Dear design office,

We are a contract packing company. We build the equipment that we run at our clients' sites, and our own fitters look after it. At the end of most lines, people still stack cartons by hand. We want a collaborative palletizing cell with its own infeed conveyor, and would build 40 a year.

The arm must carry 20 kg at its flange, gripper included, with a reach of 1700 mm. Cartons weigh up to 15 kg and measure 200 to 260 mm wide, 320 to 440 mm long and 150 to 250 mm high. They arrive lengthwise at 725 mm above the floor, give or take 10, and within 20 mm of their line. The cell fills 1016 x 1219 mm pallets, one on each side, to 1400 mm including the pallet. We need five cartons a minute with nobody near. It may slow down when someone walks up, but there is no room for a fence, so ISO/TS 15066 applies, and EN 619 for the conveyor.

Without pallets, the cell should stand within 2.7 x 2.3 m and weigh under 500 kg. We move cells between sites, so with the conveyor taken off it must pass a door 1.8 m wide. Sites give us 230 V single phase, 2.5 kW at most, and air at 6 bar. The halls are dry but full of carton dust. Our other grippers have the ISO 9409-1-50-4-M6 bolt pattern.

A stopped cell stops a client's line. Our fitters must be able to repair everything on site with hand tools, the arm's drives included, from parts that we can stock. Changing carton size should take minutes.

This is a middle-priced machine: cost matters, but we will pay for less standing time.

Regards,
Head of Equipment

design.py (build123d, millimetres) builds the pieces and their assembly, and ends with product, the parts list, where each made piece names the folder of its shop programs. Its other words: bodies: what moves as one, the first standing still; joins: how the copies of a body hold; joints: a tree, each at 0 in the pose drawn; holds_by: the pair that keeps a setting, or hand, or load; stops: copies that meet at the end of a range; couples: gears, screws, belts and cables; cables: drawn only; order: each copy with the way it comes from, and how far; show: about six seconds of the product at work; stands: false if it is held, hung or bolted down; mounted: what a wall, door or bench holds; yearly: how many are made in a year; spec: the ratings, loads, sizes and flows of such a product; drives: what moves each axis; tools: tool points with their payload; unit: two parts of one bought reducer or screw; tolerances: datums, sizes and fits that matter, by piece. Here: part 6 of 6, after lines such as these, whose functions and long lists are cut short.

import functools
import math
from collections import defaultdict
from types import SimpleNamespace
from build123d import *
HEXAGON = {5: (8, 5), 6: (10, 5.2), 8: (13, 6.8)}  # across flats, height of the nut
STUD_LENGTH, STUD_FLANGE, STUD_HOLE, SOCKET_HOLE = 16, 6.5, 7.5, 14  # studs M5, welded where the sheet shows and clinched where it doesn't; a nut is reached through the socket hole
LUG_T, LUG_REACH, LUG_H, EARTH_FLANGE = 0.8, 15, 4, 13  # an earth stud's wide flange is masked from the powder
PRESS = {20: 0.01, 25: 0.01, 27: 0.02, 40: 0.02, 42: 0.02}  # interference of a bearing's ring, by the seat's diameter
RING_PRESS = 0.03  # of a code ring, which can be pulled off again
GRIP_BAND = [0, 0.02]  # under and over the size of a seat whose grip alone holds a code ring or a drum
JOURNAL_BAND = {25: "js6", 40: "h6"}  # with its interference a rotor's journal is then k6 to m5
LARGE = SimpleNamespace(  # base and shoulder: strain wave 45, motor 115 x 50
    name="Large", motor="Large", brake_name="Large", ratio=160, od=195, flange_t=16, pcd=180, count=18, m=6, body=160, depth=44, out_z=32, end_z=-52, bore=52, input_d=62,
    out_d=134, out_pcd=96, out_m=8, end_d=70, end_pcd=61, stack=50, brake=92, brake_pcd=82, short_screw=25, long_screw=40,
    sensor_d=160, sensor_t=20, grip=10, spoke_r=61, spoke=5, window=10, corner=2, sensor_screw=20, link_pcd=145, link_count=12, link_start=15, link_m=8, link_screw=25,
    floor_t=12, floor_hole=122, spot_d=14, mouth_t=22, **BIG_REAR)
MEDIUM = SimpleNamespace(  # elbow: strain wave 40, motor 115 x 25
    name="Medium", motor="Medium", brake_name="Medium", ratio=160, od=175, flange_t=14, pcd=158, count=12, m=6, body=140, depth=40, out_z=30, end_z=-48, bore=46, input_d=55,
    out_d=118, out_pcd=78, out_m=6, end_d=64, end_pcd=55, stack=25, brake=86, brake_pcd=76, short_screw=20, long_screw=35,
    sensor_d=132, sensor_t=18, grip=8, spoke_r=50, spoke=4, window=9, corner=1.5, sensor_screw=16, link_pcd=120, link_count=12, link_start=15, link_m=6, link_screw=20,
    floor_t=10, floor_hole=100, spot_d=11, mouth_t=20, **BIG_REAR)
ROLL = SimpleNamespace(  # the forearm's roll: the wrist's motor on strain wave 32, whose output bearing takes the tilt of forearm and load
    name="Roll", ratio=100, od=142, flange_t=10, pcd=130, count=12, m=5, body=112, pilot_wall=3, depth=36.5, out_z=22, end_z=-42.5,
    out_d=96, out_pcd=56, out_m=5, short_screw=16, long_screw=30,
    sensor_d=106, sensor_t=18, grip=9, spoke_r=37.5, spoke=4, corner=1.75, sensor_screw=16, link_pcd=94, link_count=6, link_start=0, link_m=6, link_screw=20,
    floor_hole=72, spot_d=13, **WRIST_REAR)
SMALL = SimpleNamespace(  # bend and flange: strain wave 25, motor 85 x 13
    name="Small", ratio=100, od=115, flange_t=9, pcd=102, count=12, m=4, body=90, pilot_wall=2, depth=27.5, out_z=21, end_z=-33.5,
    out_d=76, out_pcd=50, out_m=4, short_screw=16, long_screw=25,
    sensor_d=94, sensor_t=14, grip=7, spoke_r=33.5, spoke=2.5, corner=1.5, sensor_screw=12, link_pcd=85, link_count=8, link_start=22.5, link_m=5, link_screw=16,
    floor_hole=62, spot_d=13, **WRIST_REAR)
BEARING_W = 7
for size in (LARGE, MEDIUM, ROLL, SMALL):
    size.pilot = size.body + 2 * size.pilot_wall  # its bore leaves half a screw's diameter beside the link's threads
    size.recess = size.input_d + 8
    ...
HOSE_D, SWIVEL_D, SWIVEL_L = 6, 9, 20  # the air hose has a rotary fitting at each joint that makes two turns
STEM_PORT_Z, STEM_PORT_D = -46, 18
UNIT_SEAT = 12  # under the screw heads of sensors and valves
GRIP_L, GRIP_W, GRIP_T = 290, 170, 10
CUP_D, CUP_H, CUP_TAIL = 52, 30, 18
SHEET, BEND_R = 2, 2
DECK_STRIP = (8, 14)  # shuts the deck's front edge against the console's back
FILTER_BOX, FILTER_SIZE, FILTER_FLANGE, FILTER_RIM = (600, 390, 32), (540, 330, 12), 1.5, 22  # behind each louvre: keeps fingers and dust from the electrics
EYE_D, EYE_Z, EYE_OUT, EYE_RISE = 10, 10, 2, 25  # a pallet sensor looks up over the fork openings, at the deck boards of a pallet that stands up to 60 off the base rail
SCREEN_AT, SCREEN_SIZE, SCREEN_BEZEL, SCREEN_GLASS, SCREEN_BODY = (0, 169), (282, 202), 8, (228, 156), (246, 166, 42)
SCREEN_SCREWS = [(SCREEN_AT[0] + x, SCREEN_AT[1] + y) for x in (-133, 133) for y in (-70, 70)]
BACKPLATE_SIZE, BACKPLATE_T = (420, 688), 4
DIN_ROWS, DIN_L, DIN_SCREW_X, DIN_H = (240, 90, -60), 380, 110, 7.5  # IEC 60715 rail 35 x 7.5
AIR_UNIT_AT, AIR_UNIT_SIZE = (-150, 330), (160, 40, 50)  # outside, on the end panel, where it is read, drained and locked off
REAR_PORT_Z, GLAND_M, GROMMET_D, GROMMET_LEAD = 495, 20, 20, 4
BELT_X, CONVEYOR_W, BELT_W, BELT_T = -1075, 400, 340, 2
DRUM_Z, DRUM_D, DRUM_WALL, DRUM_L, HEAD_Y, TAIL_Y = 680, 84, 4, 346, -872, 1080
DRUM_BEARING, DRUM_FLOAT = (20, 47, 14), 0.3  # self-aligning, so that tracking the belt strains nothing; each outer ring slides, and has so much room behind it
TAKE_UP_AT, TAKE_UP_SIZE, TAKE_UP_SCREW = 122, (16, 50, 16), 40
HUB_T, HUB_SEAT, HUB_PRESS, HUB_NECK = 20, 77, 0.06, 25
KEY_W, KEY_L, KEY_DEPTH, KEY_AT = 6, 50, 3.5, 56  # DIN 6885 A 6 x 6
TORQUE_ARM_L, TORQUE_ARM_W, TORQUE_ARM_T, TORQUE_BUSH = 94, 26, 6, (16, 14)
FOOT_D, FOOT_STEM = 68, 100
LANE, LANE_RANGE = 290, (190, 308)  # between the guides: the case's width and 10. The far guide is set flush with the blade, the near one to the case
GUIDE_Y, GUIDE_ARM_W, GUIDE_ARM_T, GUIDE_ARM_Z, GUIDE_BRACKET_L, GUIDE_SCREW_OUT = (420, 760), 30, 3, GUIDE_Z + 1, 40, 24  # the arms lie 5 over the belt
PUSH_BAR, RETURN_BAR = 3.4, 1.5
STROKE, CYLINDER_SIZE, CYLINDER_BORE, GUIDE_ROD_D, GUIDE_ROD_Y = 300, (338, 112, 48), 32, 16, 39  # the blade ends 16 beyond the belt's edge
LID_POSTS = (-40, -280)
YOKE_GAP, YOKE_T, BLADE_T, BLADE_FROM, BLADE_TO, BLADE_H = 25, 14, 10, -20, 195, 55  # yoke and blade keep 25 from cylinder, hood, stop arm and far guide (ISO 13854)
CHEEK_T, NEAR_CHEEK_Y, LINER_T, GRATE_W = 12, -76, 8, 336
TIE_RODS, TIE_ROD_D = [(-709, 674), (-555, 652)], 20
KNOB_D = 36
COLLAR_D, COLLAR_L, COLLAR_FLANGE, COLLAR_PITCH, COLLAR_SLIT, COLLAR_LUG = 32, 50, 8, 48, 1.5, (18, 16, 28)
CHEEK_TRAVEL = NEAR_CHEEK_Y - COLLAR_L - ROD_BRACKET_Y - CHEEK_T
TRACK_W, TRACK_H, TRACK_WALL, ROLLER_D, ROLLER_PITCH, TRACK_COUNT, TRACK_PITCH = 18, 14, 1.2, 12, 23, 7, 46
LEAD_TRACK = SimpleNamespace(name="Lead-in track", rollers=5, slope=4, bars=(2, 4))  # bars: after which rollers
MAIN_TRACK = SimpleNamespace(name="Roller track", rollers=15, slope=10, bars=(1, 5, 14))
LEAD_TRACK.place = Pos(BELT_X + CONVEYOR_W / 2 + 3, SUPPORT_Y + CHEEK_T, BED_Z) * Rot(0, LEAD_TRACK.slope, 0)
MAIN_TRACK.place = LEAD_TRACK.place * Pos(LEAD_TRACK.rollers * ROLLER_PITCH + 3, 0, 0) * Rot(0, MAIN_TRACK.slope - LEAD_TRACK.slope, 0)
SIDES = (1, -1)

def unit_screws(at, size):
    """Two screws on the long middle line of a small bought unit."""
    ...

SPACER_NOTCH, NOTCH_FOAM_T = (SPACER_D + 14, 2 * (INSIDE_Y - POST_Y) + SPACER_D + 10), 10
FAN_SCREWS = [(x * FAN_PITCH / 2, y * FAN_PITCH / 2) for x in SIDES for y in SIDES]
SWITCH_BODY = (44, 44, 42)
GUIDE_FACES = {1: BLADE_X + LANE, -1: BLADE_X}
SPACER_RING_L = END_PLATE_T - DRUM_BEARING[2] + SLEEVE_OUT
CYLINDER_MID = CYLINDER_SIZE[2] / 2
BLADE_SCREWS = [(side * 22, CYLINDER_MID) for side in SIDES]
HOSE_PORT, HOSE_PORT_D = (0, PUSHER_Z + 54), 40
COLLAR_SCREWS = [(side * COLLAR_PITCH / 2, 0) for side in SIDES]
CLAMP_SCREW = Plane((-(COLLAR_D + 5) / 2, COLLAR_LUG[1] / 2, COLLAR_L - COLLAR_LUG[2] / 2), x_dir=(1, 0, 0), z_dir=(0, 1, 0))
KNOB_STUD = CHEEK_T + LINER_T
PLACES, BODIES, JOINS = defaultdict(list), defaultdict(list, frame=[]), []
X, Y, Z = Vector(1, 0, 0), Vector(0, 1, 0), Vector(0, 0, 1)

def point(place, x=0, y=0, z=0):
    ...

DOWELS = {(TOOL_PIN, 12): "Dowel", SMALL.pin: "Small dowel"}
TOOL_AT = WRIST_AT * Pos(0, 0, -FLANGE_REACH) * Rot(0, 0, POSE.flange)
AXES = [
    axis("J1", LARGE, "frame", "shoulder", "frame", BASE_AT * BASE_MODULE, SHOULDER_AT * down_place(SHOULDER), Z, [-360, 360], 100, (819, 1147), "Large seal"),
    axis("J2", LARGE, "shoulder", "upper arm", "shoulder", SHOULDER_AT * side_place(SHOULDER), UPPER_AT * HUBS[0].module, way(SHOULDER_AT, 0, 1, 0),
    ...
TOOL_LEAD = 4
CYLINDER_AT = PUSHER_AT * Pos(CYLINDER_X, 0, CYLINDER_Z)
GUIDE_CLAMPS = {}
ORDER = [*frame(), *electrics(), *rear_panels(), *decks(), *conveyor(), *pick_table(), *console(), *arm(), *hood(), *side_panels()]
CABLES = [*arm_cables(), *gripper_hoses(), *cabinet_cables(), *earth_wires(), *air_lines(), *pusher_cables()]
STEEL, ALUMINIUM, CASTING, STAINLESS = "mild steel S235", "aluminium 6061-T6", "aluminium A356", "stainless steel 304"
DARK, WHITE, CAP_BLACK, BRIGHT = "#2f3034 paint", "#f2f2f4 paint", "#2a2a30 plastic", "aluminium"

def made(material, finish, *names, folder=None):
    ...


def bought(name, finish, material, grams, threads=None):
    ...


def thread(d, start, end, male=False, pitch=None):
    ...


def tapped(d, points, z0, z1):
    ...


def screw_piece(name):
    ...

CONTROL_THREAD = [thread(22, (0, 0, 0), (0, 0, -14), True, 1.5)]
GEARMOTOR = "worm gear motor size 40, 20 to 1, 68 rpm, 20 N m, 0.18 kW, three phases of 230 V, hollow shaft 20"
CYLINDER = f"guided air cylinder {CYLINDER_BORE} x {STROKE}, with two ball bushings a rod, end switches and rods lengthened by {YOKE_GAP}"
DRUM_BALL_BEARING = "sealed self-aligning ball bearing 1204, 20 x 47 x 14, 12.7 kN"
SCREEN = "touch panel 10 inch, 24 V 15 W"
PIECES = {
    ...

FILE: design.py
    **{name: bought("foam strip EPDM 3 x 2, cut and joined to a ring", "black rubber", "foam", 1) for name in PLACES if name.endswith("gasket")},
    **made(CASTING, WHITE, "Arm base", "Shoulder", "Upper arm", "Elbow", "Forearm", "Wrist"),  # A356-T6, heat-treated by the foundry
    **made(ALUMINIUM, WHITE, "Roll housing", "Tool flange", "Gripper adapter"),
    **made("PA12", CAP_BLACK, "Shoulder cap", "Elbow cap", "Wrist cap", "Low hub cap"),
    **made("PA12", "#f2f2f4 plastic", "Top hub cap", "Tongue cover", "Forearm cap"),
    **made(ALUMINIUM, BRIGHT, "Gripper stem", "Gripper plate", "Near conveyor rail", "Far conveyor rail", "Bearing plate", "Drive plate", "Take-up block", "Leg", "Crossbar",
           "Leg plate", "Table plate", "Stop cheek", "Stop liner", "Far cheek", "Grate support", "Blade strip", "Rod bracket", "End stop", "Grate bar"),
    **made(STEEL, DARK, "Outrigger beam", "Beam cap", "Base rail", "Rail nose", "Floor pad", "Cross member", "Shelf", "Pedestal post", "Arm plate", "Low post", "Step post",
           "Front post", "Low rail", "Top rail", "Tie", "Near louvre panel", "Far louvre panel", "Rear side panel", "End panel", "Pusher bracket", "Conveyor bracket", "Table spacer",
           "Cabinet floor", "Panel hanger", "Corner strip", "Filter box"),
    **made(STEEL, WHITE, "Rear deck", "Front deck", "Deck hood", "Low deck", "Step panel", "Console body", "Console desk", "Console cheek", "Console rib", "Console back", "Port cover"),
    **made(STEEL, "#c9cacc paint", "Pusher tray", "Pusher lid", "Pusher end"),
    **made(STEEL, "zinc steel", "Drum shell", "Drum hub", "Drive hub"),
    **made(STEEL, "blackened steel", "Torque arm"),
    **made("galvanised steel DX51D", "zinc steel", "Backplate"),
    **made(STAINLESS, "stainless steel", "Slider bed", "Near guide", "Far guide", "Guide arm", "Guide bracket", "Tie rod"),
    **made(ALUMINIUM, "black paint", "Pusher blade", "Rod cap"),
    **{name: piece for colour, tint in (("Red", "#c0181c"), ("Amber", "#e6bb22"), ("Green", "#1d6a32")) for name, piece in made("acrylic", f"{tint} plastic", f"{colour} lens", folder="lens").items()},
    **{name: screw_piece(name) for name in PLACES if " screw " in name},
    **{f"Standoff M3x{n}": bought(f"hexagon standoff M3 x {n}, male and female", "brass", "brass", 0.2 * n, [thread(3, (0, 0, 0), (0, 0, -6), True), thread(3, (0, 0, n), (0, 0, n - 8))]) for n in (25, 30, 40)},
    **{f"Lead clip {d:g}": bought(f"nylon P-clip for a lead of {d:g}, screw M3", "white plastic", "PA6", 1) for d in (TOOL_LEAD, SMALL.bus_d, LARGE.bus_d)},
    "Jack bolt": {"bought": f"ISO4017 M6x{TAKE_UP_SCREW}"},
    **{f"Nut M{m}": {"bought": f"ISO4032 M{m}"} for m in (6, 8)},
    "Flange nut": bought("serrated flange nut M5, DIN 6923", "zinc steel", "steel", 2, tapped(5, [(0, 0)], 0, HEXAGON[5][1])),
    "Earth lug": bought("ring lug 5 for 2.5 mm2", "tin", "copper", 1),
    **{name: {"bought": f"ISO2338 {d}x{length}"} for (d, length), name in DOWELS.items()},
    "Clinch stud": {"bought": f"STUD M5x{STUD_LENGTH}"},
    "Clinch nut": {"bought": "CLINCH M5"},
    **{name: bought(f"weld stud M5 x {STUD_LENGTH}{kind}", "copper", "mild steel", grams, [thread(5, (0, 0, LUG_T), (0, 0, STUD_LENGTH), True)])
       for name, kind, grams in (("Weld stud", "", 2), ("Earth stud", f" for earthing, with a flange of {EARTH_FLANGE}", 3))},
    "Earth bar": bought("earth bar with seven terminals for 2.5 mm2", "brass", "brass", 90),
    "Seam sealant": bought("bead of white polymer sealant", "#f2f2f4 rubber", "silicone", 1),
    "Foot seal": bought(f"clip-on edge seal with a lip, for sheet of {SHEET}, cut and joined to a ring", "#e4e4e6 rubber", "silicone", 36),
    "Deck strip": bought(f"self-adhesive foam strip {DECK_STRIP[0]} x {DECK_STRIP[1]}, cut to length", "#e4e4e6 rubber", "foam", 12),
    "Suction cup": bought(f"bellows suction cup {CUP_D} on a holder M10, with check valve and hose tail", "black rubber", "polyurethane and aluminium", 34, [thread(10, (0, 0, 0), (0, 0, GRIP_T), True)]),
    "Ejector": bought("vacuum ejector with latching valve 24 V 2 W, eight ports and a gauge port, 6 bar, draws -0.6 bar", "white plastic", "plastic", 240),
    "Vacuum switch": bought("vacuum switch 24 V, with a port for hose 4", "black plastic", "plastic", 50),
    "Air unit": bought("air service unit G1/4, 6 bar: lockable shut-off and exhaust valve, filter regulator with gauge and drain, branch, soft-start and dump valve 24 V",
                       "#3c6ea8 plastic", "aluminium", 1100, tapped(4, unit_screws((0, 0), AIR_UNIT_SIZE), 0, UNIT_SEAT)),
    "Pusher valve": bought(f"solenoid valve 5/3, both sides vented at rest, 24 V 2 W, G1/8, with sealed reducers of {PUSH_BAR} bar out and {RETURN_BAR} bar back, "
                           "throttles on supply and exhaust, and junction box", "#9aa0a0 paint", "aluminium", 480),
    "Table sensor": bought("photoelectric sensor 24 V, range 300", "black plastic", "plastic", 30),
    "Pallet sensor": bought(f"photoelectric sensor 24 V, range 300, in a holder that tilts it by {EYE_RISE} degrees", "black plastic", "plastic", 30),
    "Inlet sensor": bought("photoelectric sensor 24 V on its holder, range 400", "black plastic", "plastic", 90),
    "Hose swivel": bought(f"in-line rotary push-in fitting for hose {HOSE_D}, on a ball race, 10 bar", "nickel", "brass", 6),
    "Hose elbow": bought(f"rotary push-in elbow for hose {HOSE_D}, on a ball race, 10 bar", "nickel", "brass", 8),
    "Tool socket": bought("press-in socket M8, six contacts, 30 V 1.5 A", "nickel", "brass", 4),
    "Arm plug": bought("keyed plug with locking clip, four contacts of 40 A and eight for signals", "#8b8e92 paint", "aluminium", 190),
    "Filter": bought(f"filter cassette {FILTER_SIZE[0]} x {FILTER_SIZE[1]}, mat G3 between two wire meshes of 4", "#55565a plastic", "steel and polyester", 750),
    "Case sensor": bought("photoelectric sensor 24 V on its holder, range 400", "black plastic", "plastic", 70),
    "Arm controller": bought("robot controller 230 V 2 kW, 48 V bus, with a 24 V inlet for its computer, brake chopper, two safety processors and two-channel safety inputs", "#8b8e92 paint", "steel", 13000),
    "DIN rail": bought(f"top-hat rail 35 x 7.5, {DIN_L} long", "zinc steel", "steel", 125),
    "Breaker": bought("circuit breaker with earth leakage trip, two poles, 230 V 16 A", "light grey plastic", "plastic", 220),
    "Supply": bought("rail power supply 230 V to 24 V 10 A, 240 W", "aluminium", "aluminium", 900),
    "Contactor": bought("safety contactor 230 V 18 A, coil 24 V", "dark grey plastic", "plastic", 480),
    "Logic controller": bought("logic controller 24 V, 16 inputs, 16 outputs", "dark grey plastic", "plastic", 450),
    "Safety relay": bought("configurable safety relay 24 V, PL e, two-channel inputs for stop and scanner, instant and delayed contacts, manual reset", "yellow plastic", "plastic", 280),
    "Network switch": bought("network switch 24 V, five ports", "#3c6ea8 plastic", "plastic", 200),
    "Inverter": bought("inverter 230 V 0.37 kW with two-channel safe torque off", "dark grey plastic", "plastic", 800),
    "Terminal block": bought("row of 24 rail terminals, 24 A, with earth terminals and fuse terminals for 24 V", "light grey plastic", "plastic", 260),
    "Fan": bought("fan 24 V 5 W, 120 x 38, 180 m3/h, with guard and threaded inserts", "black plastic", "plastic", 250, tapped(4, FAN_SCREWS, 0, UNIT_SEAT)),
    "Stem grommet": bought(f"rubber sealing insert for a hole of {STEM_PORT_D} and a hose of {HOSE_D}", "black rubber", "rubber", 2),
    "Deck grommet": bought(f"split rubber grommet for a hole of {GROMMET_D} and a lead of {GROMMET_LEAD}", "black rubber", "rubber", 3),
    **{name: bought(f"self-adhesive foam {NOTCH_FOAM_T} thick, cut to fit round a spacer", "#e4e4e6 rubber", "foam", 1) for name in ("Rear notch foam", "Notch foam")},
    "Sensor foam": bought("self-adhesive foam 3 thick, cut to a frame", "black rubber", "foam", 1),
    "Pusher grommet": bought(f"rubber grommet for a hole of {HOSE_PORT_D}", "black rubber", "rubber", 6),
    "Edge guard": bought(f"rubber grommet strip for plate of {BACKPLATE_T}, cut to length", "black rubber", "rubber", 14),
    "Cable gland": bought("cable gland M20 x 1.5 with cord grip, for 6 to 12", "black plastic", "PA6", 9, [thread(GLAND_M, (0, 0, 0), (0, 0, -10), True, 1.5)]),
    "Panel socket": bought("panel socket M12, eight contacts, 30 V 2 A, on a thread M20 x 1.5", "nickel", "brass", 22, [thread(GLAND_M, (0, 0, 0), (0, 0, -10), True, 1.5)]),
    "Gland nut": bought("lock nut M20 x 1.5 of a gland", "black plastic", "PA6", 2, [thread(GLAND_M, (0, 0, 0), (0, 0, 6), pitch=1.5)]),
    **{t.name: bought(f"roller track {TRACK_W} x {TRACK_H} with {t.rollers} rollers of {ROLLER_D}", "zinc steel", "steel and acetal", 12 * t.rollers) for t in (LEAD_TRACK, MAIN_TRACK)},
    "Touchscreen": bought(SCREEN, "#222326 plastic", "plastic", 1700, tapped(4, [(x - SCREEN_AT[0], y - SCREEN_AT[1]) for x, y in SCREEN_SCREWS], 0, SCREEN_BEZEL - 1.5)),
    "Touchscreen glass": bought(SCREEN, "#5a5c60 plastic", "glass", 90),
    "Signal lamp": bought("LED signal module 24 V 2 W, three segments", "white plastic", "plastic", 40),
    "Selector": bought("selector switch 22 mm, 24 V", "black plastic", "plastic", 45, CONTROL_THREAD),
    "Key switch": bought("key switch 22 mm with spring return, two contacts, 24 V", "black plastic", "plastic", 60, CONTROL_THREAD),
    "Start button": bought("push button 22 mm, green, 24 V", "#2c7a45 plastic", "plastic", 35, CONTROL_THREAD),
    "Stop button": bought("push button 22 mm, red, 24 V", "#d0262c plastic", "plastic", 35, CONTROL_THREAD),
    "Reset button": bought("push button 22 mm, black, 24 V", "black plastic", "plastic", 35, CONTROL_THREAD),
    "Emergency stop": bought("emergency stop 22 mm, two breaking contacts, 24 V", "#c4161c plastic", "plastic", 70, CONTROL_THREAD),
    "Main switch": bought("red handle with shaft, for a 22 mm hole", "#c4161c plastic", "plastic", 40, CONTROL_THREAD),
    "Switch body": bought("main switch 230 V 20 A, two poles, central fixing", "dark grey plastic", "plastic", 90, [thread(22, (0, 0, SWITCH_BODY[2]), (0, 0, SWITCH_BODY[2] - 12), pitch=1.5)]),
    "Control nut": bought("ring nut M22 x 1.5 of a 22 mm control", "black plastic", "plastic", 2, [thread(22, (0, 0, 0), (0, 0, 5), pitch=1.5)]),
    "Stop collar": bought("yellow collar 60 for an emergency stop", "#e8c022 plastic", "plastic", 4),
    "Switch plate": bought("front plate 64 x 64 for a main switch", "white plastic", "plastic", 7),
    "Drum bearing inner ring": bought(DRUM_BALL_BEARING, "bright steel", "bearing steel", 55),
    "Drum bearing outer ring": bought(DRUM_BALL_BEARING, "bright steel", "bearing steel", 65),
    "Spacer ring": bought(f"spacer ring {DRUM_BEARING[0]} x {DRUM_BEARING[0] + 8} x {SPACER_RING_L}", "bright steel", "steel", 12),
    "Torque bush": bought(f"rubber and metal bush 6 x {TORQUE_BUSH[0]} x {TORQUE_BUSH[1]}", "black rubber", "rubber NR on a steel core", 8),
    "Belt": bought(f"conveyor belt, PVC on fabric, {BELT_W} x {BELT_T}, with a finger splice", "#7b7c7e rubber", "fabric and PVC", 3300),
    "Key": bought(f"parallel key DIN 6885 A {KEY_W} x {KEY_W} x {KEY_L}", "bright steel", "steel C45", 14),
    "Gearmotor": bought(GEARMOTOR, "#2a2b2e paint", "aluminium", 6100),
    "Gearmotor sleeve": bought(GEARMOTOR, "blackened steel", "steel", 420),
    "Levelling foot": bought(f"levelling foot {FOOT_D}, M8 x 80", "black plastic", "polyamide and steel", 85, [thread(8, (0, 0, 20), (0, 0, FOOT_STEM), True)]),
    "Slot nut": bought("slot nut M6 for slot 8", "zinc steel", "steel", 11, tapped(6, [(0, 0)], -1, -10.5)),
    "Cylinder body": bought(CYLINDER, BRIGHT, "aluminium", 3400, tapped(3, [(x, 0) for x in LID_POSTS], CYLINDER_SIZE[2], CYLINDER_SIZE[2] - 7)),
    "Cylinder slide": bought(CYLINDER, "blackened steel", "steel", 2350, [thread(6, (YOKE_GAP + YOKE_T, y, z), (YOKE_GAP + 1, y, z)) for y, z in BLADE_SCREWS]),
    "Clamp collar": bought(f"flanged shaft clamp {TIE_ROD_D} x {COLLAR_L}", "black paint", "aluminium", 110,
                           [thread(5, *(point(CLAMP_SCREW.location, z=-z) for z in ((COLLAR_LUG[1] + COLLAR_SLIT) / 2, COLLAR_LUG[1]))), *tapped(5, COLLAR_SCREWS, 0, COLLAR_FLANGE)]),
    "Star knob": bought(f"star knob {KNOB_D}, M6 x {KNOB_STUD}", "black plastic", "polyamide and steel", 24, [thread(6, (0, 0, 0), (0, 0, -KNOB_STUD), True)])}


def banded(*seats):
    """Round seats about z, each by its diameter, a z on it and its band."""
    return {"features": [{"at": [0, d / 2, z], "size": band} for d, z, band in seats]}


TOLERANCES = {
    **{f"{s.name} rotor shaft": banded((s.rotor_ring_bore + RING_PRESS, s.brake_z - 2.5, GRIP_BAND), (s.shaft + PRESS[s.shaft], s.bearing_z + BEARING_W / 2, JOURNAL_BAND[s.shaft]))
       for s in (LARGE, MEDIUM, SMALL)},
    **{f"{s.name} cable tube": banded((s.output_ring_bore + RING_PRESS, s.tube_end + 2, GRIP_BAND)) for s in (LARGE, MEDIUM, ROLL, SMALL)},
    **{name: banded((HUB_SEAT + HUB_PRESS, (DRUM_L - CONVEYOR_W - HUB_T) / 2, GRIP_BAND)) for name in ("Drum hub", "Drive hub")},
    "Drum shell": banded(*((HUB_SEAT, side * (DRUM_L - HUB_T) / 2, "H7") for side in SIDES))}

OVER_TABLE = {"J1": 10, "J2": 46, "J3": -4, "J4": -64, "J5": 42, "J6": -79}
ON_CASE = {"J1": 9, "J2": 13, "J3": -8, "J4": -57, "J5": -4, "J6": -84}
OVER_PALLET = {"J1": 105, "J2": 31, "J3": 17, "J5": 49, "J6": 6}
ON_PALLET = {"J2": -27, "J3": 37, "J5": 11}

product = {
    "name": "Collaborative palletizing cell",
    "yearly": 40,
    "pieces": PIECES,
    "tolerances": TOLERANCES,
    "bodies": BODIES,
    "joins": JOINS,  # glue in the joints is retaining compound; screws there and on the conveyor are set with thread locker
    "joints": [  # belt take-up, levelling feet, far guide and liner are set once and locked, and stand here as fixed
        *({"name": j.name, "type": "hinge", "on": j.parent, "moves": j.child, "at": j.place.position, "axis": j.direction, "range": j.span} for j in AXES),
        *({"name": j.rotor, "type": "hinge", "on": j.case, "moves": j.rotor, "at": j.place.position, "axis": j.direction} for j in AXES),
        {"name": "belt", "type": "hinge", "on": "frame", "moves": "head drum", "at": [BELT_X, HEAD_Y, DRUM_Z], "axis": X},
        {"name": "tail drum", "type": "hinge", "on": "frame", "moves": "tail drum", "at": [BELT_X, TAIL_Y, DRUM_Z], "axis": X},
        {"name": "pusher", "type": "slide", "on": "frame", "moves": "pusher", "at": point(CYLINDER_AT, z=CYLINDER_MID), "axis": X, "range": [0, STROKE]},
        {"name": "case length", "type": "slide", "on": "frame", "moves": "stop cheek", "at": [TIE_RODS[0][0], NEAR_CHEEK_Y, TIE_RODS[0][1]], "axis": -Y, "range": [0, CHEEK_TRAVEL],
         "holds_by": ["Clamp collar-1", "Tie rod-1"]},
        {"name": "case width", "type": "slide", "on": "frame", "moves": "near guide", "at": [GUIDE_FACES[1], GUIDE_Y[0], GUIDE_ARM_Z], "axis": X,
         "range": [width - LANE for width in LANE_RANGE], "holds_by": GUIDE_CLAMPS[1]}],
    "stops": [
        *({"joint": "pusher", "at": end, "between": ["Cylinder slide-1", "Cylinder body-1"]} for end in (0, STROKE)),
        {"joint": "case length", "at": 0, "between": ["Stop liner-1", "Grate support-1"]},
        {"joint": "case length", "at": CHEEK_TRAVEL, "between": ["Clamp collar-1", "Rod bracket-1"]},
        *({"joint": "case width", "at": width - LANE, "between": GUIDE_CLAMPS[1]} for width in LANE_RANGE)],
    "couples": [
        *({"follows": j.rotor, "drive": j.name, "ratio": j.size.ratio * (-1 if j.case == j.parent else 1), "between": [j.wave, j.turned], "unit": True} for j in AXES),
        {"follows": "tail drum", "drive": "belt", "between": ["Drum shell-2", "Drum shell-1"], "belt": "Belt-1"}],
    "drives": [
        *({"joint": j.name, "by": [j.stator, j.magnets], "rated": j.torque[0], "peak": j.torque[1], "speed": j.speed, "brake": True} for j in AXES),
        {"joint": "belt", "by": ["Gearmotor-1", "Gearmotor sleeve-1"], "rated": 20, "peak": 36, "speed": 408},
        {"joint": "pusher", "by": ["Cylinder body-1", "Cylinder slide-1"], "rated": 245, "peak": 273, "speed": 300}],
    "tools": [{"on": "Tool flange-1", "at": TOOL_AT.position, "payload_kg": 20}],
    "cables": CABLES,
    "order": ORDER,
    "show": [
        {"move": {**OVER_TABLE, "belt": 400}, "seconds": 0.9},
        {"move": {"pusher": STROKE}, "seconds": 0.9},
        {"move": {**ON_CASE, "pusher": 0}, "seconds": 0.9},
        {"move": OVER_TABLE, "seconds": 0.6},
        {"move": {**OVER_PALLET, "belt": 800}, "seconds": 1.1},
        {"move": {**ON_PALLET, "belt": 1100}, "seconds": 0.8},
        {"move": OVER_PALLET, "seconds": 0.8},
        {"move": OVER_TABLE, "seconds": 1},
        {"move": {j.name: 0 for j in AXES}, "seconds": 0.8}],
    "stands": False,
    "mounted": ["Floor pad-1", "Floor pad-5"],  # the outrigger's two pads are anchored; the other six, and the conveyor's feet, stand on the floor
    "spec": {"grams": 430000, "volts": 230, "watts": 2500}}
